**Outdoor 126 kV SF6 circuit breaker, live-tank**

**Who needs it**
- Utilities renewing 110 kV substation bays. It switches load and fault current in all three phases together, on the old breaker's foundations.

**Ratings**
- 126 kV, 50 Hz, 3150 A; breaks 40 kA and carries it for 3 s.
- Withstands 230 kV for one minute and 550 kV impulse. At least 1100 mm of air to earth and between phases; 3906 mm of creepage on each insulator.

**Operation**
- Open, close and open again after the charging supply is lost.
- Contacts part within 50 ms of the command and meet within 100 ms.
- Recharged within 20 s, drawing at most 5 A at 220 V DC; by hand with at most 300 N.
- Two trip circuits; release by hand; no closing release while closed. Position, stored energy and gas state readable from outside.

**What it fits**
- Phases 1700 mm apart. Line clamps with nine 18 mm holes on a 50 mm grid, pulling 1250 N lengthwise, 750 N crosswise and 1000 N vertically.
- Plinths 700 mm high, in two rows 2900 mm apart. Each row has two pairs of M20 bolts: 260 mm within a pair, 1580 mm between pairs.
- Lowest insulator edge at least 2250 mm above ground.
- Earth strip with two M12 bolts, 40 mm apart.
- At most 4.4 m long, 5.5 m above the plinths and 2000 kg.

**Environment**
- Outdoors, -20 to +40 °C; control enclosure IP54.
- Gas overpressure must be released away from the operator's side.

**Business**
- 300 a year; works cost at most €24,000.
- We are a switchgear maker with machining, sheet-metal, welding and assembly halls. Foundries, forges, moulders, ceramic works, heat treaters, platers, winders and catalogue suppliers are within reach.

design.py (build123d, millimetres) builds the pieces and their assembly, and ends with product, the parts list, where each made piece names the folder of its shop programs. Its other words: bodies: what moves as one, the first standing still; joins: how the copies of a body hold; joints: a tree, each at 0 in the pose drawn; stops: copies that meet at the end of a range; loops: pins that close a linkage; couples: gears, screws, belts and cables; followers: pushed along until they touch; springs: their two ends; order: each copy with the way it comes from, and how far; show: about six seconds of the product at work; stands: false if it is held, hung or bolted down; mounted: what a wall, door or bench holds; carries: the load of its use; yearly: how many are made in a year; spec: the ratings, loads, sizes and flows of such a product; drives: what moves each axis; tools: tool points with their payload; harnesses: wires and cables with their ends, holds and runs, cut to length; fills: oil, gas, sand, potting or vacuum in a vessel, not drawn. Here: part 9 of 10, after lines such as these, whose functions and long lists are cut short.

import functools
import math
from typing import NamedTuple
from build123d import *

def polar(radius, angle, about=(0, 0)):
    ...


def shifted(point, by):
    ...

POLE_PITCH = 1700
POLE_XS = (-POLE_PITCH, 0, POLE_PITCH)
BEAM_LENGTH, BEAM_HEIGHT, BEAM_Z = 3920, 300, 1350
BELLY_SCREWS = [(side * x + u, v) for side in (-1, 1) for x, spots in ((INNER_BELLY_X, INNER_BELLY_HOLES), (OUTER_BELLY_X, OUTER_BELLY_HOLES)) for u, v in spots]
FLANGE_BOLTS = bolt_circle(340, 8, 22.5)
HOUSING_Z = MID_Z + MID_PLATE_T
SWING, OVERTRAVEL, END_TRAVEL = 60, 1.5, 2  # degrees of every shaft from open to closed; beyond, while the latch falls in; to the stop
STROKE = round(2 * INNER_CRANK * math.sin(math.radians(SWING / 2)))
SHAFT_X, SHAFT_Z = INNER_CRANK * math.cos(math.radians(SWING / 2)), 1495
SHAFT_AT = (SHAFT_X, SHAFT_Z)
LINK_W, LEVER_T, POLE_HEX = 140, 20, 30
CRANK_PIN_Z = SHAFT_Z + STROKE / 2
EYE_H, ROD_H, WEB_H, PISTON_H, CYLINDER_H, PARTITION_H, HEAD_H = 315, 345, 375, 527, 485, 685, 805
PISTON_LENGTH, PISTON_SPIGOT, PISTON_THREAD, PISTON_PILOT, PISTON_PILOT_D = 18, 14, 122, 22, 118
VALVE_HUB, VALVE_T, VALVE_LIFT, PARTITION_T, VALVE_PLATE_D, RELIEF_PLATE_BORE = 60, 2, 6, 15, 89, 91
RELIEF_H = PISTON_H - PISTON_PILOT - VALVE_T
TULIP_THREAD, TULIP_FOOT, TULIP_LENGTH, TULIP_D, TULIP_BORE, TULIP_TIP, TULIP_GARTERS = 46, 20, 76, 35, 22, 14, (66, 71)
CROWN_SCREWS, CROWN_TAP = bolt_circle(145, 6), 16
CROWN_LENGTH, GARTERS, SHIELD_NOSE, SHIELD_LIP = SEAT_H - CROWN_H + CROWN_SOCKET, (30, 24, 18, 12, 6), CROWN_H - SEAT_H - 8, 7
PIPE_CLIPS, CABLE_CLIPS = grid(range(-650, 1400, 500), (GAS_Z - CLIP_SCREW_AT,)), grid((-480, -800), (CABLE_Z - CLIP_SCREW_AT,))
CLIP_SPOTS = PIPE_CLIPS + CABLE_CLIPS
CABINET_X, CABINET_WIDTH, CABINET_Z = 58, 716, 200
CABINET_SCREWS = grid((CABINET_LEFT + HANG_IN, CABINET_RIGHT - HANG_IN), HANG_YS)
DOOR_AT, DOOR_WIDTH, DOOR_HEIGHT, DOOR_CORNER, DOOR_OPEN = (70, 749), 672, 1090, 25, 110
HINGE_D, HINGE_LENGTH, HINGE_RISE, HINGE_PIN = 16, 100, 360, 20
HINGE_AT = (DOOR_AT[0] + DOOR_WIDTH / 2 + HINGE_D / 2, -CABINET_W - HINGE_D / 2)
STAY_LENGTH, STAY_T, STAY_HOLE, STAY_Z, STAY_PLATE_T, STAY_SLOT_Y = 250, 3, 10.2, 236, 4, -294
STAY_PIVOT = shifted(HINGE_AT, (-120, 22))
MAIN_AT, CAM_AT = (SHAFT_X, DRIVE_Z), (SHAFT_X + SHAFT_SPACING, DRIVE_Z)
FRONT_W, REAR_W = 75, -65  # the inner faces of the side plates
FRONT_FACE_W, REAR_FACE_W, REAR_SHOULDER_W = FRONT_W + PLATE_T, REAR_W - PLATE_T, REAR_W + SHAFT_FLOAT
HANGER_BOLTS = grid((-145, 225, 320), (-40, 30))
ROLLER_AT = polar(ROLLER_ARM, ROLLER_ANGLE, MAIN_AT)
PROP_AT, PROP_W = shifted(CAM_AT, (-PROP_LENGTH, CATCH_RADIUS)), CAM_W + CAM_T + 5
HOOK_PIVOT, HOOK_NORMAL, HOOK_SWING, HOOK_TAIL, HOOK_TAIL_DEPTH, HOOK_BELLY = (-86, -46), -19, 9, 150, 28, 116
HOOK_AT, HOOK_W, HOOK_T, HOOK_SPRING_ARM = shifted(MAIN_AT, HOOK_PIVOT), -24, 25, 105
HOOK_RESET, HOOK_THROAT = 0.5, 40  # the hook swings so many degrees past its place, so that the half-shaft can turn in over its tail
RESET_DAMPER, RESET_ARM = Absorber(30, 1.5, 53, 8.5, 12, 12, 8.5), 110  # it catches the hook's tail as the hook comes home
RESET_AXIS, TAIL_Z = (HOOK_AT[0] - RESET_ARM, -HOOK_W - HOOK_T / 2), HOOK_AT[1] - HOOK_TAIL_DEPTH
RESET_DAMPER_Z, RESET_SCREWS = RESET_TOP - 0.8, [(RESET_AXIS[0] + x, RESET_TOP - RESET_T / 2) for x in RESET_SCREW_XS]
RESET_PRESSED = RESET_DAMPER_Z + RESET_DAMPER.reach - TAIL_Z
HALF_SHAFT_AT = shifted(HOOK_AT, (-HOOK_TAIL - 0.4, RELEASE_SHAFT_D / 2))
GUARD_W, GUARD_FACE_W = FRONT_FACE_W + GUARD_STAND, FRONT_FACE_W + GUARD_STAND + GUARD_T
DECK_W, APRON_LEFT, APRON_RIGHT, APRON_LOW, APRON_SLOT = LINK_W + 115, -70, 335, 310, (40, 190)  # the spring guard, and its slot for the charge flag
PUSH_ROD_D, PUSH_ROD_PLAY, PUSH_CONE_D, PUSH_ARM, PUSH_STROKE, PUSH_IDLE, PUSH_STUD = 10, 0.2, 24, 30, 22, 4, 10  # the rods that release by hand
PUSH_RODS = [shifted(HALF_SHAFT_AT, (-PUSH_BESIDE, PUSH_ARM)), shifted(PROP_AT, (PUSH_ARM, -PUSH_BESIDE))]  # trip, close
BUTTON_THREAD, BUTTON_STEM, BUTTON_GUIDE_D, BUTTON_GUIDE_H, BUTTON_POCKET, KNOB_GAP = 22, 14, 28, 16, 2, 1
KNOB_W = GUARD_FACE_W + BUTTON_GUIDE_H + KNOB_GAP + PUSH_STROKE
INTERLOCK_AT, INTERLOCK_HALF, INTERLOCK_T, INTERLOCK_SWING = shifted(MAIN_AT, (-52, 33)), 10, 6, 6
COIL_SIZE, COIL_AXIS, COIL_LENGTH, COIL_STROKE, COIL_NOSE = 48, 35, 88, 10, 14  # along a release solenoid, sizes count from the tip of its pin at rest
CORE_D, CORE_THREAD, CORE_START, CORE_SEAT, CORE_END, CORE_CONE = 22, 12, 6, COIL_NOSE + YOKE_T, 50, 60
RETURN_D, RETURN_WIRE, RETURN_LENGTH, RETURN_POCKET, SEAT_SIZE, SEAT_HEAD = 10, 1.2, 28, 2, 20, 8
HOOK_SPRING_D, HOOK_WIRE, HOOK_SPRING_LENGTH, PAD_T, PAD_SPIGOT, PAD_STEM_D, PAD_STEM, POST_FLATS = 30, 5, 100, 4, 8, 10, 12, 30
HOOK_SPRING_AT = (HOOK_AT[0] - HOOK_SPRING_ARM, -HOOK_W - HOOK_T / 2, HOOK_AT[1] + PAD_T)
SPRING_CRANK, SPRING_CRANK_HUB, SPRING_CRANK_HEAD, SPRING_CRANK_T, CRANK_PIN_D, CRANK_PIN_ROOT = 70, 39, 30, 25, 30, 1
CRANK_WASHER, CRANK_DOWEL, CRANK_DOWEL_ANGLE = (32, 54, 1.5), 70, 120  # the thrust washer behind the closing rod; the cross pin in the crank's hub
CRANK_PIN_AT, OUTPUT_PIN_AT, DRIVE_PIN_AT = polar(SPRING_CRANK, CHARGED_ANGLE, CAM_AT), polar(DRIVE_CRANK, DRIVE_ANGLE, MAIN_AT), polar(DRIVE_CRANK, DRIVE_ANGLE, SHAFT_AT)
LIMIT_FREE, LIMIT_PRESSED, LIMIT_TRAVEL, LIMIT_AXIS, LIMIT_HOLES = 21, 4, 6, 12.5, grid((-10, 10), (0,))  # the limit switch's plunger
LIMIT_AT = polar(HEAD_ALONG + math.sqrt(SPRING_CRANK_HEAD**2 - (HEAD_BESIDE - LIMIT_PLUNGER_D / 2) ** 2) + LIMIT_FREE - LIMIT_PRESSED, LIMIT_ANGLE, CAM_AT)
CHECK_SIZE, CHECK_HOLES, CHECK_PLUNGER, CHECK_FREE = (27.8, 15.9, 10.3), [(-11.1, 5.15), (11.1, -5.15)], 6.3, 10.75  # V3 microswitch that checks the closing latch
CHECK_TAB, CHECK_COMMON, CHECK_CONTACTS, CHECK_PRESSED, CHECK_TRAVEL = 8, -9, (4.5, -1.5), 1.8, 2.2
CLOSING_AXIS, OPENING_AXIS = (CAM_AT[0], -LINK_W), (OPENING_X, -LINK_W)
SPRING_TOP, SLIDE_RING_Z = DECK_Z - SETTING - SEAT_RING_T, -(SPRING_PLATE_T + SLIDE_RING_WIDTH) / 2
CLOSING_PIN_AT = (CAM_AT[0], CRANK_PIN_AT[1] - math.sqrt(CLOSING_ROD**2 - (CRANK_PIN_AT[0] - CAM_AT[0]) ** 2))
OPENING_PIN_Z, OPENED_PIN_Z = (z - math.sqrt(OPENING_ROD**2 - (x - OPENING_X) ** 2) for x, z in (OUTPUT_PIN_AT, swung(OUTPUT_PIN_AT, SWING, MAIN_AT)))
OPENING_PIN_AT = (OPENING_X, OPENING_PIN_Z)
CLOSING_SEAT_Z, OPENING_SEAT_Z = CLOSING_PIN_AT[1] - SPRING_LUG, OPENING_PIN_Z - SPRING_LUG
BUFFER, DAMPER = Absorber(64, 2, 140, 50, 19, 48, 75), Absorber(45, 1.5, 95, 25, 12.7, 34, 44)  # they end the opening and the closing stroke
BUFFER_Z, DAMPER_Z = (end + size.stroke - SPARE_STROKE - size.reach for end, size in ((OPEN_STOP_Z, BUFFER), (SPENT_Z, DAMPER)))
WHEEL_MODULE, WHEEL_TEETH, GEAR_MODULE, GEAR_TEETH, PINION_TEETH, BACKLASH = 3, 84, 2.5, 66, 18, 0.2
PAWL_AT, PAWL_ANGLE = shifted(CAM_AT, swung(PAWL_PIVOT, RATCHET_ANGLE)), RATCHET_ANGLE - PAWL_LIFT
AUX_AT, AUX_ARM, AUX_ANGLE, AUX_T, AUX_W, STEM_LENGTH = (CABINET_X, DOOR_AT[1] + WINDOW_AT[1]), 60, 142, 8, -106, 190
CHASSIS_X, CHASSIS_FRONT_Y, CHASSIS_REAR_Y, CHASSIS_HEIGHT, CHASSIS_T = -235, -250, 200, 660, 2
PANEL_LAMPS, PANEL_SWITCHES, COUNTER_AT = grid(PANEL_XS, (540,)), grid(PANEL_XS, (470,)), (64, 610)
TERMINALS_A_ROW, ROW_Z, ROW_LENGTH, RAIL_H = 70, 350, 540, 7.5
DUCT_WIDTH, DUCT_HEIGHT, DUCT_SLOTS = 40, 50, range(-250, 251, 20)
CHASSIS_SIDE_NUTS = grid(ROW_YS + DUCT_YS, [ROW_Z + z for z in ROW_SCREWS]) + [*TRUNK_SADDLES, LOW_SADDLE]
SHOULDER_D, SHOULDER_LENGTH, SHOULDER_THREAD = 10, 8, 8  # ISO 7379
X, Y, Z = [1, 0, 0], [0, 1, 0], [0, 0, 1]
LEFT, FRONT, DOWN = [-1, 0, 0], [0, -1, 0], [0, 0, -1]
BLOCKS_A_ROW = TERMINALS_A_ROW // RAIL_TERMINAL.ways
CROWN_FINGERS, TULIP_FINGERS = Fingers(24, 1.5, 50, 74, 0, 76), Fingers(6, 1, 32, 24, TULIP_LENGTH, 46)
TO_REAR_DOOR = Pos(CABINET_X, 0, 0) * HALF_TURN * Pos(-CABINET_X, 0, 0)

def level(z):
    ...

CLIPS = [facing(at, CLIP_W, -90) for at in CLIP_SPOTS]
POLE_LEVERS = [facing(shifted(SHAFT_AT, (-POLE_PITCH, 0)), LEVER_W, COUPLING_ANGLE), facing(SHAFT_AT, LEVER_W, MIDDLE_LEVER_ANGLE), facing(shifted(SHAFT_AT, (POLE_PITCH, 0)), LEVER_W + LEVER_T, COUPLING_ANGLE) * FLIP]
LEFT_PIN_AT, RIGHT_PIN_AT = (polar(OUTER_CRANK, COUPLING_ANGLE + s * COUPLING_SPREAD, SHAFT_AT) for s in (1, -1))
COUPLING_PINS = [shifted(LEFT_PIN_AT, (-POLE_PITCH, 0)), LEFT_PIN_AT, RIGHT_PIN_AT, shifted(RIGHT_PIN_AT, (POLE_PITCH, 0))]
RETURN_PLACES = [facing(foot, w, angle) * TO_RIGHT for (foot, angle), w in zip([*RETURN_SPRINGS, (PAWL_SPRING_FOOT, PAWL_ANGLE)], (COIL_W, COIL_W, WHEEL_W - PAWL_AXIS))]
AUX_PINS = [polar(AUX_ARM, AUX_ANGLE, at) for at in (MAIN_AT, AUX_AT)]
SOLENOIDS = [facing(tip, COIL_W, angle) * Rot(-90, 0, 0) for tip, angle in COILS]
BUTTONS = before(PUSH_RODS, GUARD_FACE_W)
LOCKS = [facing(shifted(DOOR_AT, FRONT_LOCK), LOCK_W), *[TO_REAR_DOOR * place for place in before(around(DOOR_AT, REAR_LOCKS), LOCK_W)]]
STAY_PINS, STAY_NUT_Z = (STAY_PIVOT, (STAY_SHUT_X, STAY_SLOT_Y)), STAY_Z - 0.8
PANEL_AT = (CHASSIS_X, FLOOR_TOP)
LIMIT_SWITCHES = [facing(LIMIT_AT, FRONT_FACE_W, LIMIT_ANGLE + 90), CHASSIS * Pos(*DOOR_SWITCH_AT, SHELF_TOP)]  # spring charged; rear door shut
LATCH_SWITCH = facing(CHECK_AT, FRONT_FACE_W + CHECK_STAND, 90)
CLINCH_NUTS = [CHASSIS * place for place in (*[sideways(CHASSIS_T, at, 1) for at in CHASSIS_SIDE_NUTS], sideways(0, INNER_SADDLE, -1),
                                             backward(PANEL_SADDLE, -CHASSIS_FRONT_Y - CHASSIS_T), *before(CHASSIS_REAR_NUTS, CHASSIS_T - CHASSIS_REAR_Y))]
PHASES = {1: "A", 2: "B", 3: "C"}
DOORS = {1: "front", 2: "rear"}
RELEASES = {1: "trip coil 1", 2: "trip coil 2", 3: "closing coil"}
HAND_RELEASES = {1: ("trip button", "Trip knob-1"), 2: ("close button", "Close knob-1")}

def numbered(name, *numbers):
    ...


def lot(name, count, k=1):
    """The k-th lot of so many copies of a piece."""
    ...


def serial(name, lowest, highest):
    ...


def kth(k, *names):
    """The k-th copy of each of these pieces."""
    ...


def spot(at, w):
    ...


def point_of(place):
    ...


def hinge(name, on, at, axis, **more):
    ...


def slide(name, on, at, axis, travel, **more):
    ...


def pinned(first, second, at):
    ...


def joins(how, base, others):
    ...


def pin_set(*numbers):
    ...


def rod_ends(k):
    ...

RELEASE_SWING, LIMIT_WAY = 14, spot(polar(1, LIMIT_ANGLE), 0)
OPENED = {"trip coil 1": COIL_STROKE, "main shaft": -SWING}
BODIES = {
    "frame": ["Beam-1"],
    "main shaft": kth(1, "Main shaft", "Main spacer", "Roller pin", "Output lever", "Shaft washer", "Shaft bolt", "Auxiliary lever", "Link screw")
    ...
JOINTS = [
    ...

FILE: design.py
    hinge("closing rod", "camshaft", spot(CRANK_PIN_AT, LINK_W), Y),
    slide("closing plate", "frame", spot(CLOSING_PIN_AT, LINK_W), Z, [-2 * SPRING_CRANK, 1]),
    hinge("main shaft", "frame", spot(MAIN_AT, 0), Y, range=[-SWING, END_TRAVEL], after={"trip coil 1": COIL_STROKE}, holds_by=["Cam roller-1", "Trip latch-1"]),
    hinge("cam roller", "main shaft", spot(ROLLER_AT, 0), Y),
    hinge("opening bars", "main shaft", spot(OUTPUT_PIN_AT, LINK_W), Y),
    slide("opening plate", "frame", spot(OPENING_PIN_AT, LINK_W), Z, [OPENED_PIN_Z - OPENING_PIN_Z, 4.5]),
    slide("buffer", "frame", [*OPENING_AXIS, BUFFER_Z], DOWN, [0, BUFFER.stroke]),
    slide("damper", "frame", [*CLOSING_AXIS, DAMPER_Z], DOWN, [0, DAMPER.stroke]),
    slide("reset damper", "frame", [*RESET_AXIS, RESET_DAMPER_Z], DOWN, [-RESET_PRESSED, RESET_DAMPER.stroke - RESET_PRESSED]),
    hinge("pole shaft B", "frame", spot(SHAFT_AT, 0), Y),
    hinge("drive rod", "pole shaft B", spot(DRIVE_PIN_AT, LINK_W), Y),
    hinge("coupling rod A", "pole shaft B", spot(LEFT_PIN_AT, LINK_W), Y),
    hinge("coupling rod C", "pole shaft B", spot(RIGHT_PIN_AT, LINK_W), Y),
    hinge("trip latch", "frame", spot(HOOK_AT, 0), Y, range=[-HOOK_RESET, HOOK_SWING]),
    hinge("half shaft", "frame", spot(HALF_SHAFT_AT, 0), Y, range=[0, RELEASE_SWING]),
    hinge("closing latch", "frame", spot(PROP_AT, 0), FRONT, range=[0, RELEASE_SWING]),
    *[slide(RELEASES[k], "frame", point_of(SOLENOIDS[k - 1] * level(CORE_END)), way, [0, COIL_STROKE], **more) for k, way, more in ((1, DOWN, {}), (2, Z, {}), (3, DOWN, {"after": OPENED}))],
    slide("trip button", "frame", point_of(BUTTONS[0]), Y, [0, PUSH_STROKE]),
    slide("close button", "frame", point_of(BUTTONS[1]), Y, [0, PUSH_STROKE], after=OPENED),
    hinge("interlock", "frame", spot(INTERLOCK_AT, FRONT_W - SHOULDER_LENGTH / 2), FRONT, range=[0, INTERLOCK_SWING]),
    slide("limit switch", "frame", spot(LIMIT_AT, FRONT_FACE_W + LIMIT_AXIS), LIMIT_WAY, [-LIMIT_PRESSED, LIMIT_TRAVEL - LIMIT_PRESSED]),
    slide("door switch", "frame", point_of(LIMIT_SWITCHES[1] * level(LIMIT_AXIS)), FRONT, [-LIMIT_PRESSED, LIMIT_TRAVEL - LIMIT_PRESSED]),
    slide("latch switch", "frame", point_of(LATCH_SWITCH * Pos(CHECK_PLUNGER, CHECK_SIZE[1] / 2, CHECK_SIZE[2] / 2)), X, [-CHECK_PRESSED, CHECK_TRAVEL - CHECK_PRESSED]),
    hinge("auxiliary link", "main shaft", spot(AUX_PINS[0], AUX_W - 4), Y),
    hinge("auxiliary switch", "frame", spot(AUX_AT, REAR_W), Y),
    *[hinge(name, "frame", spot(shifted(PANEL_AT, at), -CHASSIS_FRONT_Y), Y, range=[-45, 45], holds_by=kth(k, "Selector knob", "Selector body"))
      for k, name, at in zip((1, 2), ("local-remote selector", "open-close switch"), PANEL_SWITCHES)],
]
LOOPS = [
    pinned("closing rod", "closing plate", spot(CLOSING_PIN_AT, LINK_W)),
    pinned("opening bars", "opening plate", spot(OPENING_PIN_AT, LINK_W)),
    pinned("drive rod", "opening bars", spot(OUTPUT_PIN_AT, LINK_W)),
    pinned("coupling rod A", "pole shaft A", spot(COUPLING_PINS[0], LINK_W)),
    pinned("coupling rod C", "pole shaft C", spot(COUPLING_PINS[3], LINK_W)),
    pinned("auxiliary link", "auxiliary switch", spot(AUX_PINS[1], AUX_W - 4)),
]
STOPS = [
    {"joint": "main shaft", "at": -SWING, "between": ["Opening plate-1", "Stop collar-1"]},
    {"joint": "main shaft", "at": END_TRAVEL, "between": ["Output lever-1", "Overtravel stop-1"]},
    *[{"joint": name, "at": at, "between": kth(k, stop, "Coil core")} for k, name in RELEASES.items() for at, stop in ((0, "Push pin clip"), (COIL_STROKE, "Coil plunger"))],
    *[{"joint": name, "at": at, "between": [f"Push rod-{k}", stop]} for k, (name, _) in HAND_RELEASES.items() for at, stop in ((0, f"Button guide-{k}"), (PUSH_STROKE, "Front plate-1"))],
    {"joint": "trip latch", "at": HOOK_SWING, "between": ["Trip latch-1", "Throw bumper-1"]},
    {"joint": "trip latch", "at": -HOOK_RESET, "between": ["Trip latch-1", "Reset stop-1"]},
]
SPRINGS = [
    {"copy": "Closing spring-1", "from": ["frame", [*CLOSING_AXIS, SPRING_TOP]], "to": ["closing plate", [*CLOSING_AXIS, CLOSING_SEAT_Z]]},
    {"copy": "Opening spring-1", "from": ["frame", [*OPENING_AXIS, SPRING_TOP]], "to": ["opening plate", [*OPENING_AXIS, OPENING_SEAT_Z]]},
    {"copy": "Latch spring-1", "from": ["frame", point_of(Pos(*HOOK_SPRING_AT) * level(HOOK_SPRING_LENGTH))], "to": ["trip latch", list(HOOK_SPRING_AT)]},
    *[{"copy": f"Return spring-{k}", "from": [seat, point_of(place * level(RETURN_LENGTH))], "to": [body, point_of(place)]}
      for k, place, seat, body in zip((1, 2, 3), RETURN_PLACES, ("frame", "frame", "charging wheel"), ("half shaft", "closing latch", "pawl"))],
    *[{"copy": f"Button spring-{k}", "from": ["frame", spot(at, GUARD_FACE_W - BUTTON_POCKET)], "to": [name, spot(at, KNOB_W)]} for (k, (name, _)), at in zip(HAND_RELEASES.items(), PUSH_RODS)],
]
JOINS = [
    *joins("weld", "Beam-1", ["Centre plate-1", "Gas bracket-1"] + lot("Cross plate", 2)),
    *joins("weld", "Beam-1", lot("Clip bracket", len(CLIPS)) + lot("Beam rib", 4) + lot("Seat bar", 6)),
    *[[rib, plate, "weld"] for rib, plate in zip(lot("Beam rib", 4), ("Cross plate-1", "Centre plate-1", "Centre plate-1", "Cross plate-2"))],
    *joins("clamp", "Right gas pipe-1", lot("Pipe clip liner", len(PIPE_CLIPS))),
    ["Towing eye-1", "Foot-1", "weld"],
    *[[f"{kind} tube-1", f"{kind} deck-1", "weld"] for kind in ("Closing", "Opening")],
    ["Buffer flange-1", "Opening tube-1", "weld"],
    ["Damper flange-1", "Closing tube-1", "weld"],
    *joins("weld", "Cabinet floor-1", ["Left wall-1", "Right wall-1"] + lot("Door frame", 2)),
    *joins("weld", "Left wall-1", ["Hatch collar-1"] + lot("Hatch post", 6)),
    ["Hatch seal-1", "Hatch collar-1", "glue"],
    *joins("glue", "Roof-1", ["Roof seal-1", *lot("Frame seal", 2)]),
    ["Gauge glass-1", "Gauge bezel-1", "glue"],  # bedded in silicone
    *[[f"Link bush-{k}", seat, "press"] for k, seat in enumerate(("Outer lever-1", "Middle lever-1", "Middle lever-1", "Outer lever-2", "Middle lever-1", "Output lever-1", "Closing rod-1"), 1)],
    *joins("press", "Roller pin-1", lot("Roller lever", 2)),
    *joins("press", "Cam roller-1", lot("Roller needle bearing", 2)),
    *joins("press", "Main shaft-1", lot("Drive bearing inner", 2) + lot("Roller lever", 2) + ["Output lever-1"]),
    *joins("press", "Camshaft-1", lot("Drive bearing inner", 2, 2) + kth(1, "Cam", "Spring crank", "Ratchet disc", "Backstop inner")),
    ["Backstop outer-1", "Backstop housing-1", "press"],
    *joins("press", "Layshaft-1", lot("Layshaft bearing inner", 2)),
    *joins("press", "Closing latch dowel-1", ["Closing latch-1", "Closing latch shaft-1"]),
    *joins("press", "Closing latch dowel-2", ["Latch stop arm-1", "Closing latch shaft-1"]),
    *[[*kth(k, "Pin clip", "Long link pin"), "snap"] for k in (1, 2)],
    ["Crank pin bush-1", "Closing rod-1", "press"],
    ["Trip latch shaft-1", "Trip latch-1", "press"],
    ["Latch spring pad-1", "Trip latch-1", "glue"],
    *joins("press", "Top plate-1", lot("Plate dowel", 4)),
    *joins("press", "Crank dowel-1", kth(1, "Spring crank", "Camshaft")),
    *[[f"{kind} slide ring-1", f"{kind} plate-1", "snap"] for kind in ("Closing", "Opening")],
    ["Throw bumper-1", "Stop rod-1", "press"],
    *joins("press", "Charging wheel-1", ["Wheel bush-1", "Pawl pin-1"]),
    ["Operation counter-1", "Control chassis-1", "snap"],
    *[[f"Weld stud-{k}", f"{sheet}-1", "weld"] for k, sheet in enumerate(("Front door", "Right wall", "Rear door", "Left wall", "Side hatch", "Left wall", "Control chassis", "Control chassis", "Rear door", "Rear door"), 1)],
    ["Door striker-1", "Rear door-1", "weld"],
    ["Crank socket-1", "Hand crank-1", "weld"],
    ["Crank grip-1", "Hand crank-1", "glue"],
    *joins("press", "Control chassis-1", lot("Clinch nut", len(CLINCH_NUTS))),
    *[[clip, "Hand crank-1", "snap"] for clip in lot("Crank clip", 2)],
]
for k in RELEASES:
    JOINS += [[*kth(k, "Release coil", "Coil bobbin"), "glue"], [*kth(k, "Push pin", "Coil plunger"), "press"], [*kth(k, "Push pin clip", "Push pin"), "snap"]]
for k in (1, 2):
    gussets = lot("Long gusset", 2, k) + lot("Short gusset", 2, k)
    JOINS += joins("weld", f"Foot-{k}", lot("Anchor plate", 2, k) + lot("Foot rail", 2, k) + lot("Foot rib", 2, k) + gussets) + joins("weld", f"Leg-{k}", kth(k, "Foot", "Head plate") + gussets)
for k, plate in ((1, "Front plate-1"), (2, "Rear plate-1")):
    JOINS += joins("press", plate, numbered("Drive bearing outer", k, k + 2) + kth(k, "Layshaft bearing outer", "Latch bush") + lot("Release bush", 2, k))

RAILS = lot("Terminal rail", 2) + lot("Relay rail", 3)
RAIL_DEVICES = [lot("Rail terminal", BLOCKS_A_ROW), lot("Rail terminal", BLOCKS_A_ROW, 2), lot("Miniature breaker", 4), lot("Control relay", 4), ["Motor contactor-1", "Run-time relay-1", *lot("Coil resistor", 3), "Heater controller-1"]]

for (k, phase), x, pipe in zip(PHASES.items(), POLE_XS, kth(1, "Left gas pipe", "Middle gas pipe", "Right gas pipe")):
    shaft, rod, contacts = f"pole shaft {phase}", f"insulating rod {phase}", f"contacts {phase}"
    refill, transfer = lot("Valve plate", 2, k)
    tips, garters = lot("Tulip tip", TULIP_FINGERS.count, k), lot("Tulip garter spring", len(TULIP_GARTERS), k)
    levers = {1: ["Outer lever-1", "Link bush-1"], 2: ["Middle lever-1", *numbered("Link bush", 2, 3, 5)], 3: ["Outer lever-2", "Link bush-4"]}[k]
    BODIES |= {
        shaft: kth(k, "Pole shaft", "Inner crank", "Box bearing inner", "Seal bearing inner", "Lever washer", "Lever bolt", "Pinch bolt") + levers,
        rod: kth(k, "Insulating rod") + [copy for name in ("Rod fitting", "Fitting dowel", "Rod pin", "Rod pin circlip") for copy in lot(name, 2, k)],
        contacts: kth(k, "Actuating rod", "Rod eye", "Rod eye dowel", "Partition", "Chamber sleeve", "Puffer cylinder", "Moving contact", "Arcing tulip", "Auxiliary nozzle", "Main nozzle", "Nozzle ring") + tips + garters,
        f"refill valve {phase}": [refill],
        f"transfer valve {phase}": [transfer],
        f"relief valve {phase}": kth(k, "Relief plate"),
    }
    if x:
        JOINTS.append(hinge(shaft, "frame", [x + SHAFT_X, 0, SHAFT_Z], Y))
    JOINTS += [
        hinge(rod, shaft, [x, 0, CRANK_PIN_Z], Y),
        slide(contacts, "frame", [x, 0, HOUSING_Z + PISTON_H], Z, [-STROKE, 4]),
        slide(f"refill valve {phase}", "frame", [x, 0, HOUSING_Z + PISTON_H + PISTON_LENGTH], Z, [0, VALVE_LIFT], holds_by="load"),
        slide(f"transfer valve {phase}", contacts, [x, 0, HOUSING_Z + PARTITION_H + PARTITION_T], Z, [0, VALVE_LIFT], holds_by="load"),
        slide(f"relief valve {phase}", "frame", [x, 0, HOUSING_Z + RELIEF_H], DOWN, [0, VALVE_LIFT], holds_by="load"),
    ]
    LOOPS.append(pinned(rod, contacts, [x, 0, HOUSING_Z + EYE_H]))
    SPRINGS.append({"copy": f"Relief spring-{k}", "from": ["frame", [x, 0, HOUSING_Z + WEB_H]], "to": [f"relief valve {phase}", [x, 0, HOUSING_Z + RELIEF_H]]})
    for kind in ("Support", "Interrupter"):
        for flange, grout in zip(lot(f"{kind} flange", 2, k), lot(f"{kind} cement", 2, k)):
            JOINS += joins("glue", grout, [flange, f"{kind} porcelain-{k}"])
    JOINS += [
        *joins("weld", f"Support tube-{k}", kth(k, "Top flange", "Contact seat")),
        [f"Moving contact-{k}", f"Puffer cylinder-{k}", "weld"],
        [f"Arcing tip-{k}", f"Arcing pin-{k}", "solder"], *joins("solder", f"Arcing tulip-{k}", tips),  # silver brazes made with the torch
        *joins("glue", f"Insulating rod-{k}", lot("Rod fitting", 2, k)),
        *[[dowel, fitting, "press"] for dowel, fitting in zip(lot("Fitting dowel", 2, k), lot("Rod fitting", 2, k))],
        *[[clip, pin, "snap"] for clip, pin in zip(lot("Rod pin circlip", 2, k), lot("Rod pin", 2, k))],
        *[[guide, seat, "snap"] for guide, seat in zip(lot("Rod guide ring", 2, k), kth(k, "Lower support", "Piston"))],
        *joins("press", f"Rod eye dowel-{k}", kth(k, "Actuating rod", "Rod eye")),
        *joins("snap", f"Lower support-{k}", lot("Contact band", 2, k)),
        *joins("snap", f"Piston-{k}", kth(k, "Piston ring", "Valve circlip")),
        *joins("press", f"Pole shaft-{k}", kth(k, "Box bearing inner", "Seal bearing inner")),
        [levers[0], f"Pole shaft-{k}", "clamp"],
        [f"Seal circlip-{k}", f"Seal housing-{k}", "snap"],
        *joins("press", f"Crank box-{k}", kth(k, "Box bearing outer", "Crank spacer")),
        *joins("weld", f"Vent tube-{k}", kth(k, "Vent collar", "Vent flange")),
        [*kth(k, "Vent membrane", "Vent flange"), "glue"],
        *joins("snap", f"Finger crown-{k}", lot("Garter spring", len(GARTERS), k)),
        *joins("snap", f"Arcing tulip-{k}", garters),
        *joins("crimp", pipe, kth(k, "Block union", "Pole coupling")),
    ]

DOOR_FITTINGS = {
    "front": kth(1, "Escutcheon", "Sight rim", "Sight glass", "Weld stud", "Earth stud washer", "Earth stud nut"),
    "rear": kth(1, "Window rim", "Window glass", "Door striker", "Hand crank", "Crank socket", "Crank grip") + lot("Lock pad", 2) + lot("Crank clip", 2)
    + numbered("Weld stud", 3, 9, 10) + kth(3, "Earth stud washer", "Earth stud nut"),
}
for (k, side), turn, locks in zip(DOORS.items(), (Location(), TO_REAR_DOOR), ((1,), (2, 3))):
    door, stay, skin = f"{side} door", f"{side} stay", f"{side.capitalize()} door-1"
    BODIES |= {door: [skin, *kth(k, "Door rim", "Door gasket", "Stay lug"), *lot("Hinge cap half", 2, k), *numbered("Lock rose", *locks), *numbered("Lock nut", *locks), *DOOR_FITTINGS[side]], stay: kth(k, "Stay") + lot("Stay screw", 2, k) + lot("Stay nut", 2, k)}
    JOINTS += [
        hinge(door, "frame", point_of(turn * Pos(*HINGE_AT, DOOR_AT[1])), Z, range=[0, DOOR_OPEN], after={f"handle {n}": 90 for n in locks}, holds_by="hand"),  # the stay ends its swing, and doesn't hold it open
        hinge(stay, door, point_of(turn * Pos(*STAY_PIVOT, STAY_Z + STAY_PLATE_T / 2)), Z),
    ]
    LOOPS.append({"between": ["frame", stay], "type": "slot", "at": point_of(turn * Pos(*STAY_PINS[1], STAY_Z + STAY_PLATE_T / 2)), "axis": Z, "along": X})
    for n in locks:
        BODIES[f"handle {n}"] = kth(n, "Door handle", "Lock tongue")
        JOINTS.append(hinge(f"handle {n}", door, point_of(LOCKS[n - 1]), FRONT if k == 1 else Y, range=[0, 90], holds_by=kth(n, "Door handle", "Lock rose")))
    JOINS += [
        *joins("weld", f"Door frame-{k}", ["Left wall-1", "Right wall-1", *kth(k, "Door collar", "Stay guide"), *lot("Hinge pin half", 2, k)]),
        *joins("weld", skin, kth(k, "Door rim", "Stay lug")),
        *joins("weld", f"Door rim-{k}", lot("Hinge cap half", 2, k)),
        [f"Door gasket-{k}", skin, "glue"],
    ]


# ======== Product: order of assembly


def first(*copies):
    return [{"put": list(copies)}]


def put(way, travel, *lots):
    """One step for each copy, or list of copies, that comes from that side."""
    return [{"put": [copies] if isinstance(copies, str) else copies, "from": way, "travel": travel} for copies in lots]


def led(path, *lots):
    """The same, along several straight moves from its place outward."""
    return [{"put": [copies] if isinstance(copies, str) else copies, "path": path} for copies in lots]


def from_belly(x, moves, *lots):
    """Small pieces come up through the beam's open underside and along it to x; moves are the last bit of their way, from their place outward."""
    return led([*moves, [math.copysign(700, x) - x, 0, 0], [0, 0, -300]], *lots)


def group(name, *steps):
    return [{"group": name, "steps": [step for some in steps for step in some]}]


def round_flange(name, k, lift):
    """A flange's washers or bolts come in under the sheds, two from each side."""
    copies = lot(name, len(FLANGE_BOLTS), k)
    return [step for n in range(4) for step in led([[0, 0, lift], [*polar(300, 90 * n), 0]], [copies[2 * n - 1], copies[2 * n]])]


def pole_steps(k):
    lower, upper = 2 * k - 1, 2 * k
    steps = []
    for kind in ("Support", "Interrupter"):
        steps += group(f"{kind} insulator {k}", first(f"{kind} porcelain-{k}"), put(DOWN, 130, f"{kind} flange-{lower}"), put(Z, 130, f"{kind} flange-{upper}"),
                       [{"put": lot(f"{kind} cement", 2, k), "in_place": "poured"}])
    steps += group(f"pull rod {k}", first(f"Insulating rod-{k}"), put(DOWN, 90, f"Rod fitting-{lower}"), put(Z, 90, f"Rod fitting-{upper}"), put(FRONT, 60, lot("Fitting dowel", 2, k)),
                   put(DOWN, 60, f"Inner crank-{k}"), put(FRONT, 60, f"Rod pin-{lower}"), put(Y, 20, f"Rod pin circlip-{lower}"))
    steps += group(f"shaft {k}", first(f"Pole shaft-{k}"), put(Y, 30, f"Box bearing inner-{k}"), put(FRONT, 130, kth(k, "Seal bearing inner", "Seal bearing outer"), f"Seal housing-{k}"),
                   put(Y, 120, f"Seal circlip-{k}"), put(FRONT, 100, *kth(k, "Seal disc spring", "Thrust ring", "Shaft packing", "Seal gland")))
    steps += group(f"vent {k}", first(f"Vent tube-{k}"), put(FRONT, 20, f"Vent collar-{k}"), put(Y, 20, *kth(k, "Vent flange", "Vent membrane")))
    steps += group(f"piston {k}", first(f"Piston-{k}"), put(Z, 40, f"Rod guide ring-{upper}", f"Piston ring-{k}", f"Valve plate-{lower}", f"Valve circlip-{k}"))
    steps += group(f"actuating rod {k}", first(f"Actuating rod-{k}"), put(DOWN, 190, f"Rod eye-{k}"), put(X, 50, f"Rod eye dowel-{k}"),
                   put(Z, 160, f"Partition-{k}", f"Valve plate-{upper}", f"Chamber sleeve-{k}"))
    steps += group(f"cylinder {k}", first(f"Puffer cylinder-{k}"), put(Z, 20, f"Moving contact-{k}"))
    steps += group(f"tulip {k}", first(f"Arcing tulip-{k}"), put(Z, 40, lot("Tulip tip", TULIP_FINGERS.count, k), *lot("Tulip garter spring", len(TULIP_GARTERS), k)))
    steps += group(f"moving side {k}", first(f"Lower support-{k}"), put(Z, 180, f"Rod guide ring-{lower}", *lot("Contact band", 2, k), *kth(k, "Relief spring", "Relief plate"), f"@piston {k}"),
                   put(Z, 360, f"@actuating rod {k}", f"@cylinder {k}", f"@tulip {k}", *kth(k, "Auxiliary nozzle", "Main nozzle", "Nozzle ring")))
    steps += group(f"arcing pin {k}", first(f"Arcing pin-{k}"), put(DOWN, 30, f"Arcing tip-{k}"))
    steps += group(f"fixed side {k}", first(f"Support tube-{k}"), put(Z, 50, f"Top flange-{k}"), put(DOWN, 200, f"Contact seat-{k}", f"@arcing pin {k}"),
                   put(Z, 500, *kth(k, "Arcing pin washer", "Arcing pin nut")), put(DOWN, 150, f"Finger crown-{k}", lot("Crown screw", len(CROWN_SCREWS), k), *lot("Garter spring", len(GARTERS), k), f"Contact shield-{k}"),
                   put(DOWN, 660, kth(upper, "Interrupter inner O-ring", "Interrupter outer O-ring")))
    steps += group(f"cap {k}", first(f"Top cap-{k}"), put(DOWN, 30, f"Adsorbent cartridge-{k}"), put(Z, 40, f"Lifting eye-{k}"))
    steps += group(f"middle plate {k}", first(f"Middle plate-{k}"), put(DOWN, 20, kth(upper, "Support inner O-ring", "Support outer O-ring")),
                   put(Z, 20, kth(lower, "Interrupter inner O-ring", "Interrupter outer O-ring"), f"@moving side {k}"), put(Z, 1050, lot("Lower support screw", 6, k)))
    return steps + group(
        f"pole {k}", first(f"Crank box-{k}"),
        put(FRONT, 260, *kth(k, "Box bearing outer", "Crank spacer")),
        led([[-52, 0, 0], [0, 0, 240]], f"@pull rod {k}"),
        put(FRONT, 260, f"Housing O-ring-{k}", f"@shaft {k}", lot("Seal housing screw", 4, k)),
        put(Z, 1800, kth(lower, "Support inner O-ring", "Support outer O-ring"), f"@Support insulator {k}"),
        round_flange("Flange washer", 3 * k - 2, 5), round_flange("Base bolt", k, 57), put(Y, 180, f"Port O-ring-{5 + k}", *kth(k, "Pole coupling", "Bursting disc", "Vent seal")),
        put(Z, 420, f"@middle plate {k}"), put(FRONT, 300, f"Rod pin-{upper}"), put(Y, 220, f"Rod pin circlip-{upper}"),
        put(Z, 1100, f"@Interrupter insulator {k}"),
        round_flange("Flange washer", 3 * k - 1, -5), round_flange("Middle bolt", k, -82),
        put(Z, 700, f"@fixed side {k}"),
        put(Z, 130, f"Top terminal-{k}", lot("Flange washer", 8, 3 * k) + lot("Top terminal washer", 2, k), lot("Top bolt", 6, k) + lot("Long top bolt", 2, k) + lot("Top terminal bolt", 2, k)),
        put(Z, 160, f"Cap O-ring-{k}", f"@cap {k}", lot("Cap bolt", 6, k)),
        put(FRONT, 80, f"Lower terminal-{k}"), put(DOWN, 60, lot("Lower terminal washer", 3, k), lot("Lower terminal bolt", 3, k)))


def rod_steps(rod, k, axis):
    return first(rod) + put([-v for v in axis], 60, *rod_ends(k)[:2]) + put(axis, 60, *rod_ends(k)[2:])


def pin_steps(number, travel=80):
    pin, washer, screw = pin_set(number)
    return put(Y, travel, pin) + put(FRONT, 100, washer, screw)


def coupling_steps(k, side, outer, inner):
    """A coupling rod is pinned to its outer lever on the bench. It goes in at the beam's end, takes the middle lever in its fork, and is swung back until its own lever sits on the shaft."""
    pin, washer, screw = pin_set(inner)
    steps = group(f"outer lever {k}", first(f"Outer lever-{k}"), put(FRONT, 30, f"Link bush-{outer}"))
    steps += group(f"coupling {k}", rod_steps(f"Coupling rod-{k}", k, X), put(DOWN, 100, f"@outer lever {k}"), pin_steps(outer))
    swing = {"at": spot(COUPLING_PINS[inner - 1], LINK_W), "axis": Z, "angle": -side * math.degrees((LEVER_T + 1) / POLE_PITCH)}
    steps.append({"put": [f"@coupling {k}"], "turn": swing, "path": [[side * (POLE_PITCH + 500), 0, 0]]})
    return steps + led([[0, 47, 0], [side * 700, 0, 0], [0, 0, -300]], pin) + put(FRONT, 20, washer, screw)


def bonding_steps(k, out):
    """The steps before the leg comes, and those after; out: the way along x to the beam's nearer end."""
    away = [[250 * out, 0, 0], [0, 0, -200]]
    upright = put(DOWN, 80, f"Bonding angle-{k}") + led([[32 * out, 0, 0], [0, 0, -22], *away], lot("Earth washer", 2, 2 * k + 3), lot("Bonding bolt", 2, k))
    return upright + led([[-250 * out, 0, 0], [0, 0, -200]], lot("Earth nut", 2, k + 2)), led([[0, 0, 25], *away], lot("Earth washer", 2, 2 * k + 4), lot("Bonding screw", 2, k))


def plate_steps(k, way):
    bearings = [kth(n, "Drive bearing inner", "Drive bearing outer") for n in (k, k + 2)] + [kth(k, "Layshaft bearing inner", "Layshaft bearing outer")]
    return put(way, 40, *bearings, kth(k, "Latch bush") + lot("Release bush", 2, k))


def saddle_steps(way, *numbers):
    return put(way, 60, numbered("Tie saddle", *numbers), numbered("Saddle screw", *numbers))


def stud_steps(way, *numbers):
    """The nuts are run on loosely until the earth wires come."""
    return put(way, 25, *[numbered(name, *numbers) for name in ("Weld stud", "Earth stud washer", "Earth stud nut")])

def drive_steps():
    steps = group("backstop", first("Backstop housing-1"), put(Y, 50, kth(1, "Backstop inner", "Backstop outer")))
    steps += group("roller", first("Cam roller-1"), put(Y, 40, "Roller needle bearing-1"), put(FRONT, 40, "Roller needle bearing-2"))
    steps += group("main shaft", first("Main shaft-1"), put(Y, 170, "Roller lever-1", "Roller pin-1", "@roller", "Roller lever-2", "Main spacer-1"))
    steps += group("camshaft", first("Camshaft-1"), put(Y, 220, "Cam-1", "Cam spacer-1"), put(Z, 20, "Backstop key-1"), put(FRONT, 140, "Catch washer-1", "Catch roller-1"))
    steps += group("trip latch", first("Trip latch shaft-1"), put(Y, 110, "Trip latch-1"), put(Z, 20, "Latch spring pad-1"))
    steps += group("throw stop", first("Stop rod-1"), put(Y, 110, "Throw bumper-1"))
    steps += group("reset stop", first("Reset stop-1"), put(DOWN, 60, kth(1, "Reset damper body", "Reset damper rod"), "Reset damper nut-1"))
    steps += group("closing latch", first("Closing latch shaft-1"), put(FRONT, 110, "Closing latch-1", "Latch stop arm-1"), put(Z, 40, "Closing latch dowel-1"), put(X, 40, "Closing latch dowel-2"))
    steps += group("rear plate", first("Rear plate-1"), plate_steps(2, FRONT), put(FRONT, 30, "@reset stop"),
                   put(Y, 110, numbered("Rear plate screw", 9, 10), "Pawl lifter-1", numbered("Pointer stem", 2, 3)), put(FRONT, 140, lot("Stem screw", 2)), saddle_steps(FRONT, 16, 17))
    steps += group("wheel", first("Charging wheel-1"), put(Y, 70, "Wheel bush-1", "Pawl-1", "Pawl pin-1"), put(spot(polar(1, PAWL_ANGLE), 0), 120, "Return spring-3", "Pawl spring seat-1"), put(Y, 70, "Pawl seat screw-1"))
    steps += group("closing rod", first("Closing rod-1"), put(FRONT, 30, ["Crank pin bush-1", "Link bush-7"]))
    steps += group("closing spring", first("Closing plate-1"), put(Z, 100, "Closing slide ring-1", "@closing rod"), pin_steps(6, 130), put(Z, 740, "Closing spring-1", "Closing seat ring-1"))
    steps += group("opening spring", first("Opening plate-1"), put(Z, 100, "Opening slide ring-1", lot("Opening bar", 2)), put(FRONT, 130, "Long link pin-2"), put(LEFT, 100, "Pin clip-2"), put(Z, 650, "Opening spring-1", "Opening seat ring-1"))
    steps += group("opening unit", first("Opening deck-1"), put(DOWN, 30, "Opening tube-1", "Buffer flange-1"), put(Z, 60, lot("Setting nut", 3), lot("Setting screw", 3)),
                   put(DOWN, 880, "@opening spring"), put(DOWN, 150, "Stop collar-1", "Buffer base-1", lot("Buffer screw", 6)))
    steps += group("closing unit", first("Closing deck-1"), put(DOWN, 30, "Closing tube-1", "Damper flange-1"), put(Z, 60, lot("Setting nut", 3, 2), lot("Setting screw", 3, 2)),
                   put(DOWN, 910, "@closing spring"), put(FRONT, 160, "Charge flag-1"), put(DOWN, 200, lot("Flag screw", 2), "Damper base-1", lot("Buffer screw", 6, 2)))
    steps += group("drive rod", rod_steps("Drive rod-1", 3, Z))
    for (k, name), out, inward in zip(RELEASES.items(), (Z, DOWN, Z), (DOWN, Z, DOWN)):
        steps += group(f"winding {k}", first(f"Coil bobbin-{k}"), [{"put": [f"Release coil-{k}"], "in_place": "wound"}])
        steps += group(f"plunger {k}", first(f"Coil plunger-{k}"), put(inward, 20, f"Push pin-{k}"))
        steps += group(name, first(f"Coil yoke-{k}"), put(FRONT, 50, f"@winding {k}"), put(out, 100, f"Coil core-{k}"), put(inward, 20, f"Core nut-{k}"), put(out, 100, f"@plunger {k}"), put(inward, 20, f"Push pin clip-{k}"))
    steps += group("front guard", first("Front guard-1"), put(FRONT, 30, lot("Button guide", 2)), put(Y, 90, lot("Button nut", 2), lot("Push rod", 2)), put(FRONT, 70, lot("Button spring", 2), kth(1, "Trip knob", "Close knob")))
    return steps + group(
        "drive", first("Front plate-1"), plate_steps(1, Y), put(Y, 30, lot("Interlock washer", 2), "Interlock lever-1", lot("Interlock screw", 2)),
        put(Y, 40, "Top plate-1"), put(FRONT, 60, lot("Plate dowel", 2), lot("Front plate screw", 4)), put(DOWN, 50, "Latch spring post-1"),
        put(Y, 230, "@closing latch", "@camshaft", "@main shaft", "Layshaft-1", "Half shaft-1", "@throw stop", "@trip latch", "Latch spring-1", "@backstop"),
        put(Y, 230, "@rear plate", lot("Plate dowel", 2, 2), lot("Rear plate screw", 4), lot("Backstop screw", 4)),
        put(FRONT, 160, "Overtravel stop-1", "Output lever-1", "Link bush-6", *kth(1, "Shaft washer", "Shaft bolt", "Spring crank")), put(spot(polar(1, CRANK_DOWEL_ANGLE - 90), 0), 150, "Crank dowel-1"),
        put(FRONT, 340, "Crank washer-1", "@closing unit", *kth(4, "Lever washer", "Lever bolt")), led([[0, -10, 0], [0, 0, -50], [0, -330, 0]], "@opening unit"),
        led([[0, 0, -260], [0, 300, 0]], lot("Deck screw", 4)), put(Y, 60, lot("Rear plate screw", 4, 2)), put(Z, 260, "@drive rod"), put(FRONT, 100, "Long link pin-1"), put(LEFT, 30, "Pin clip-1"),
        put(DOWN, 160, kth(1, "Buffer body", "Buffer rod"), kth(1, "Damper body", "Damper rod"), "Damper nut-1"),
        led([[0, -6, 0], [0, 0, -115], [0, 200, 0]], kth(1, "Motor case", "Motor shaft")), led([[0, 0, -80], [0, 200, 0]], kth(1, "Auxiliary switch", "Auxiliary switch shaft")),
        put(Y, 110, lot("Motor screw", 4) + lot("Auxiliary switch screw", 2), "Motor pinion-1"), put(spot(polar(1, 180 / PINION_TEETH - 90), 0), 30, "Pinion set screw-1"),
        put(Y, 110, *kth(1, "Lay gear", "Lay pinion", "Layshaft washer", "Layshaft bolt"), "@wheel", "Ratchet disc-1", *kth(2, "Shaft washer", "Shaft bolt")),
        put(Y, 110, lot("Auxiliary lever", 2), *kth(3, "Small end washer", "Small end screw"), "Auxiliary link-1", lot("Link screw", 2)),
        put(Y, 110, lot("Guard post", 4, 2), "Gear guard-1", lot("Guard screw", 4, 2), *kth(1, "Pointer stem", "Position dial", "Position pointer"), lot("Pointer screw", 3)),
        put(FRONT, 160, kth(1, "Trip lever", "Release lever"), lot("Small end washer", 2), lot("Small end screw", 2)),
        led([[0, 0, -4], [0, -160, 0]], *kth(1, "Return spring", "Release spring seat")), led([[0, 0, 4], [0, -160, 0]], *kth(2, "Return spring", "Release spring seat")),
        put(FRONT, 160, lot("Spring seat screw", 2), *[f"@{name}" for name in RELEASES.values()], lot("Coil screw", 6)),
        put(FRONT, 160, kth(1, "Limit switch", "Limit switch plunger"), lot("Limit switch screw", 2), "Cabinet lamp-1", lot("Lamp screw", 2)),
        put(FRONT, 160, lot("Latch switch post", 2), kth(1, "Latch switch", "Latch switch plunger"), lot("Latch switch screw", 2)),
        saddle_steps(LEFT, 8, 9, 10, 11, 12), saddle_steps(FRONT, 13, 14, 15),
        put(FRONT, 160, lot("Guard post", 4), "@front guard", lot("Guard screw", 4)),
        led([[0, -5, 0], [0, 0, APRON_SLOT[1]], [0, -100, 0]], "Spring guard-1"), put(FRONT, 60, numbered("Guard screw", 9, 10, 11)))


def cabinet_steps():
    steps = []
    for k, (rail, devices) in enumerate(zip(RAILS, RAIL_DEVICES), 1):
        steps += group(f"rail {k}", first(rail), put(Z if k <= 2 else LEFT, ROW_LENGTH, f"End stop-{2 * k - 1}", *devices, f"End stop-{2 * k}"), put(LEFT if k <= 2 else Y, 80, lot("End stop screw", 2, k)))
    nuts, side = lot("Clinch nut", len(CLINCH_NUTS)), len(CHASSIS_SIDE_NUTS)
    steps += group("controls", first("Control chassis-1"), put(X, 10, nuts[:side]), put(LEFT, 10, nuts[side]), put(Y, 10, nuts[side + 1]), put(FRONT, 10, nuts[side + 2:]),
                   stud_steps(Y, 7, 8), put(LEFT, 20, "Grommet-1"), saddle_steps(LEFT, 1, 2, 3, 4, 5), saddle_steps(X, 6), saddle_steps(FRONT, 7),
                   put(Z, 50, kth(2, "Limit switch", "Limit switch plunger"), lot("Limit switch screw", 2, 2)), put(DOWN, 20, lot("Door switch nut", 2)),
                   put(LEFT, 70, "@rail 1", "@rail 2", lot("Wiring duct", 3), lot("Rail screw", 10)), put(Y, 100, "@rail 3", "@rail 4", "@rail 5", "Heater-1", serial("Rail screw", 11, 18)),
                   put(FRONT, 80, kth(1, "Open lamp", "Closed lamp", "Operation counter"), *[kth(k, "Selector body", "Selector knob") for k in (1, 2)]), put(Y, 70, lot("Panel nut", 4)))
    steps += group("right wall", first("Right wall-1"), stud_steps(LEFT, 2)) + group("left wall", first("Left wall-1"), stud_steps(X, 4, 6)) + group("hatch", first("Side hatch-1"), stud_steps(X, 5))
    steps += group("hand crank", first("Hand crank-1"), put(X, 30, "Crank socket-1"), put(LEFT, 120, "Crank grip-1"))
    steps += group("cabinet", first("Cabinet floor-1"), saddle_steps(Z, 18, 19), put(DOWN, 30, lot("Saddle nut", 2), ["Floor gland-1", "Breather-2"], lot("Floor plug", 2)), put(Z, 30, ["Floor gland nut-1", "Breather nut-2"], lot("Floor plug nut", 2), lot("Door frame", 2)), put(X, 40, "@right wall"), put(LEFT, 60, "@left wall", "Hatch collar-1", lot("Hatch post", 6)),
                   put(FRONT, 30, "Door collar-1", lot("Hinge pin half", 2)), put(Y, 30, "Door collar-2", lot("Hinge pin half", 2, 2)), put(Z, 1150, lot("Stay guide", 2)),
                   led([[0, 0, 50], [25, 0, 0], [0, 0, 1200]], "@controls"), put(DOWN, 30, lot("Chassis bolt", 4)), led([[0, 0, 20], [300, 0, 0], [0, 0, 1200]], lot("Chassis nut", 4)),
                   put(LEFT, 65, "Earth clamp-7", "Earth bar-1", lot("Earth washer", 2, 9), lot("Wall earth bolt", 2), "Earth bar screw-1"), put(X, 50, *lot("Earth clamp", 2, 3), lot("Earth washer", 2, 10), lot("Earth nut", 2, 5)))
    for (k, side), out, inward, locks, pads, window in zip(DOORS.items(), (FRONT, Y), (Y, FRONT), ((1,), (2, 3)), (["Escutcheon-1"], lot("Lock pad", 2)), ("Sight", "Window")):
        steps += group(f"{side} door", first(f"{side.capitalize()} door-1"), put(inward, 70, *kth(k, "Door rim", "Stay lug"), lot("Hinge cap half", 2, k), f"Door gasket-{k}"),
                       put(out, 60, f"{window} rim-1", f"{window} glass-1", pads, *[kth(n, "Lock rose", "Door handle") for n in locks]), put(inward, 70, numbered("Lock nut", *locks)),
                       put(Z, 20, f"Stay-{k}", f"Stay screw-{2 * k - 1}"), put(DOWN, 10, f"Stay nut-{2 * k - 1}"), stud_steps(inward, 2 * k - 1),
                       put(inward, 60, "Door striker-1", numbered("Weld stud", 9, 10), lot("Crank clip", 2), "@hand crank") if side == "rear" else [])
    return steps


def hung(door, side, out):
    """A door is lowered onto its pins standing open, and swung shut."""
    return {"put": [door], "turn": {"at": point_of(side * Pos(*HINGE_AT)), "axis": Z, "angle": 90}, "path": [[0, 0, HINGE_PIN + 2], [0, out, 0]]}


def leg_steps(k):
    return group(f"leg {k}", first(f"Foot-{k}"), put(DOWN, 80, lot("Foot rib", 2, k), lot("Foot rail", 2, k), lot("Anchor plate", 2, k)), put(X, 30, "Towing eye-1") if k == 1 else [],
                 put(Z, 1300, f"Leg-{k}", lot("Long gusset", 2, k) + lot("Short gusset", 2, k), f"Head plate-{k}"),
                 put(Z, 60, *lot("Earth clamp", 2, k), lot("Earth washer", 2, 2 * k - 1), lot("Foot earth bolt", 2, k)), put(DOWN, 80, lot("Earth washer", 2, 2 * k), lot("Earth nut", 2, k)))


# The beam lies on trestles until the cabinet is on. Screws, nuts and the threads of turned pieces are set with thread locker.
# No thread carries the main current: its joints are welded, or plated and bolted with conical washers.
BONDS = bonding_steps(1, -1), bonding_steps(2, 1)
ORDER = [
    *pole_steps(1), *pole_steps(2), *pole_steps(3), *drive_steps(), *cabinet_steps(), *leg_steps(1), *leg_steps(2),
    *group("middle lever", first("Middle lever-1"), put(FRONT, 30, numbered("Link bush", 2, 3, 5))),
    *group("gas block", first("Gas block-1"), put(LEFT, 20, "Gallery plug-1"), put(X, 20, "Gallery plug-2"), put(FRONT, 20, "Port O-ring-5"), put(Y, 30, lot("Port O-ring", 4), lot("Block union", 3))),
    *group("roof", first("Roof-1"), put(DOWN, 60, "Roof gland-1", lot("Frame seal", 2)), put(Z, 20, "Roof gland nut-1", "Roof seal-1", "Roof packer-1")),
    *first("Beam-1"), *[step for k, inward in ((0, 60), (1, -60)) for step in led([[0, inward, -20], [0, 0, -300]], lot("Seat bar", 6)[k::2])],
    *put(DOWN, 30, ["Centre plate-1"] + lot("Cross plate", 2)), *put(X, BEAM_LENGTH, *lot("Beam rib", 4)), *BONDS[0][0], *BONDS[1][0],
    *led([[0, -60, 0], [0, 0, 80], [BEAM_LENGTH, 0, 0]], lot("Clip bracket", len(CLIPS))), *put(DOWN, 320, "Gas bracket-1", "@gas block"), *put(Y, 70, lot("Gas block screw", 2)),
    *put(Z, 30, "Breather-1"), *put(DOWN, 320, "Breather nut-1"),
    *put(Z, 280, lot("Box gasket", 3), "@pole 1", "@pole 2", "@pole 3"),
    *[step for k, out in ((0, -200), (1, 200)) for step in led([[0, 0, 50], [0, out, 0]], serial("Frame washer", 9, 20)[k::2], lot("Box bolt", 12)[k::2])],
    *led([[0, -21, 0], [0, 0, 5], [600, 0, 0], [0, 100, 0], [0, 0, -350]], "@middle lever"), *coupling_steps(1, -1, 1, 2), *coupling_steps(2, 1, 4, 3),
    *put(FRONT, 25, lot("Lever washer", 3), lot("Lever bolt", 3)), *[step for k in (1, 3) for step in put(list(POLE_LEVERS[k - 1].y_axis.direction), 55, f"Pinch bolt-{k}")],
    *led([list(POLE_LEVERS[1].y_axis.direction * 55), [-150, 0, 0], [0, 0, 50], [-600, 0, 0], [0, 100, 0], [0, 0, -300]], "Pinch bolt-2"),
    *led([[0, 17, 0], [-BEAM_LENGTH, 0, 0]], "Left gas pipe-1"), *led([[0, 17, 0], [0, 0, 25], [BEAM_LENGTH, 0, 0]], "Middle gas pipe-1", "Right gas pipe-1"),
    *[{"put": kth(k, "Pipe clip", "Pipe clip liner"), "in_place": "opened"} for k in range(1, len(CLIPS) + 1)],
    *[step for k, (x, _) in enumerate(CLIP_SPOTS, 1) for step in from_belly(x, [[0, -20, 0], [0, 0, -55]], f"Pipe clip screw-{k}")],
    *put(Y, 170, "Filling valve-1"), *put(FRONT, 260, kth(1, "Density relay", "Density relay rim", "Density relay scale")),
    *put(DOWN, 260, "@roof", "@drive"),
    *[step for k, (x, _) in enumerate(HANGER_BOLTS, 1) for step in from_belly(x, [[0, 0, 125]], f"Frame washer-{20 + k}", f"Hanger bolt-{k}")],
    *from_belly(DRIVE_PIN_AT[0], [[0, 48, 0], [0, 0, -80]], "Link pin-5"), *put(FRONT, 20, "Pin washer-5", "Pin bolt-5"),
    *led([[0, 0, -40], [12, 0, 0], [0, 0, -1100]], "@cabinet"),
    *[step for k, (x, y) in enumerate(CABINET_SCREWS, 1) for step in led([[0, 0, -70], [0, -280 - y, 0], [CABINET_X - x, 0, -30], [0, -200, 0]], f"Cabinet bolt-{k}")],
    *put(LEFT, 120, lot("Duct lid", 3)), *put(DOWN, 60, "@leg 1", "@leg 2"),
    *[step for k, out in ((1, -600), (2, 600)) for step in led([[0, 0, -60], [out, 0, 0]], lot("Frame washer", 4, k), lot("Leg bolt", 4, k))],
    *[step for k, out in enumerate((1, -1, -1, 1), 1) for step in led([[0, 0, 25], [200 * out, 0, 0], [0, 0, -200]], lot("Leg nut", 2, k))],
    *BONDS[0][1], *BONDS[1][1],
    hung("@rear door", TO_REAR_DOOR, 100),
    *[step for n in (2, 3) for step in led([[0, -30, 0], [0, 0, 275 - LOCKS[n - 1].position.Z], [-255, 0, 0], [0, -800, 0]], f"Lock tongue-{n}")],
    *led([[0, 0, 58], [60, 0, 0], [0, -800, 0]], "Stay screw-4"), *led([[0, 0, -12], [0, -30, 0], [0, 0, 70], [60, 0, 0], [0, -800, 0]], "Stay nut-4"),
    hung("@front door", Location(), -100), *led([[0, 20, 0], [0, 0, 400], [0, 86, 0], [-600, 0, 0]], "Lock tongue-1"),
    *led([[0, 0, 900], [0, 84, 0], [-600, 0, 0]], "Stay screw-2"), *led([[0, 0, -12], [0, 24, 0], [0, 0, 900], [0, 60, 0], [-600, 0, 0]], "Stay nut-2"),
    *put(LEFT, 60, "Hatch seal-1", "@hatch", lot("Hatch screw", 6), "End cover-1"), *put(X, 60, "End cover-2"),
    *group("gauge window", first("Gauge bezel-1"), put(Y, 20, "Gauge glass-1")),
    *put(FRONT, 30, ["Gauge gasket-1", "Green cover gasket-1"], "@gauge window", "Green cover-1", lot("Cover screw", 12)),
    *put(Y, 30, lot("Rear cover gasket", 3) + ["Filling cover gasket-1"], "Filling cover-1", serial("Cover screw", 13, 20)),
    *led([[0, 14, 0], [55, 80, 20], [0, 60, 0]], "@vent 1", "@vent 2", "@vent 3"), *put(Y, 40, lot("Cover spacer", 12), lot("Rear cover", 3), lot("Vent screw", 12)),
    *put(DOWN, 30, lot("Inner bottom cover", 2) + lot("Outer bottom cover", 2), serial("Cover screw", 21, 20 + len(BELLY_SCREWS))),
]

# ======== Product: wiring
# Supplies, all from the station through the floor gland to the terminal row X1; row X2 leads on to the drive:
#   M, 220 V DC, 3.3 A:    breaker Q1, contactor KM, gear motor. KM's coil is fed through the limit switch SQ, the latch switch SL,
#                          the door switch SD and the run-time relay KT, which stops a motor that hasn't charged the spring in 25 s
#   C1, 220 V DC, 2 A:     breaker Q2, selector S1 and open-close switch S2 or the station's commands, anti-pumping relay K3,
#                          lockout relay K1, spring relay K4, auxiliary switch QF, closing coil Y3 and trip coil Y1; lamps H1, H2 and counter PC
#   C2, 220 V DC, 2 A:     breaker Q3, lockout relay K2, QF, trip coil Y2
#   L N, 230 V AC, 0.5 A:  breaker Q4, heater EH through its controller BT, cabinet lamp EL
#   Each coil has a resistor R1 to R3 before it, which sets its current and makes it rise fast.
#   The density relay KP works K1 and K2, and gives the alarm. SQ switches only the coils of K4, KT and KM.
#   The station is told: closed, open, gas alarm, gas lockout, spring not charged, motor fault.

NETS = {  # size, colour and amps of all but the signal wires
    **dict.fromkeys(("M+", "M1+", "MOTOR+"), ("1.5 mm2 red", 3.3)),
    **dict.fromkeys(("M-", "M1-", "MOTOR-"), ("1.5 mm2 black", 3.3)),
    **dict.fromkeys(("L", "L1", "HEAT"), ("1 mm2 brown", 0.5)),
    **dict.fromkeys(("N", "N1"), ("1 mm2 blue", 0.5)),
    **dict.fromkeys(("R1", "R2", "R3", "TRIP1", "TRIP2", "TRIPPING1", "TRIPPING2", "CLOSING", "READY", "Y1", "Y2", "Y3"), ("1 mm2 grey", 2)),
    "PE": ("1.5 mm2 green-yellow", 0),
}
CONTROL_WIRE, CORE, EARTH_STRAP = ("1 mm2 grey", 0.1), "1.5 mm2 black", "6 mm2 green-yellow flex"
TERMINAL_NETS = {  # groups of terminals from below; each group's wires pass one slot of a duct
    1: ["M+ M-", "L N", "C1+ C1- REMOTE TRIP1", "C2+ C2- TRIP2", "SIGNAL IS_CLOSED IS_OPEN ALARM", "LOCKOUT UNCHARGED MOTOR_FAULT"],
    2: ["MOTOR+ MOTOR- PE", "L1 N1", "P1+ P1- SPENT LATCHED READY", "CLOSE PUMP RED GREEN", "TRIPPING1 TRIPPING2 P2-", "SIGNAL IS_CLOSED IS_OPEN", "P1+ LOCK1 P2+ LOCK2", "SIGNAL ALARM PE"],
}
GROUP_SLOTS, FORK_LEAD, LIMIT_ENTRY = DUCT_SLOTS[2::3], 16, (0, -46, 15)


class Fork(NamedTuple):
    """A breakout, the ways that leave the bundle there, and the duct that it comes through."""

    at: list
    along: list
    branches: list
    duct: str = None
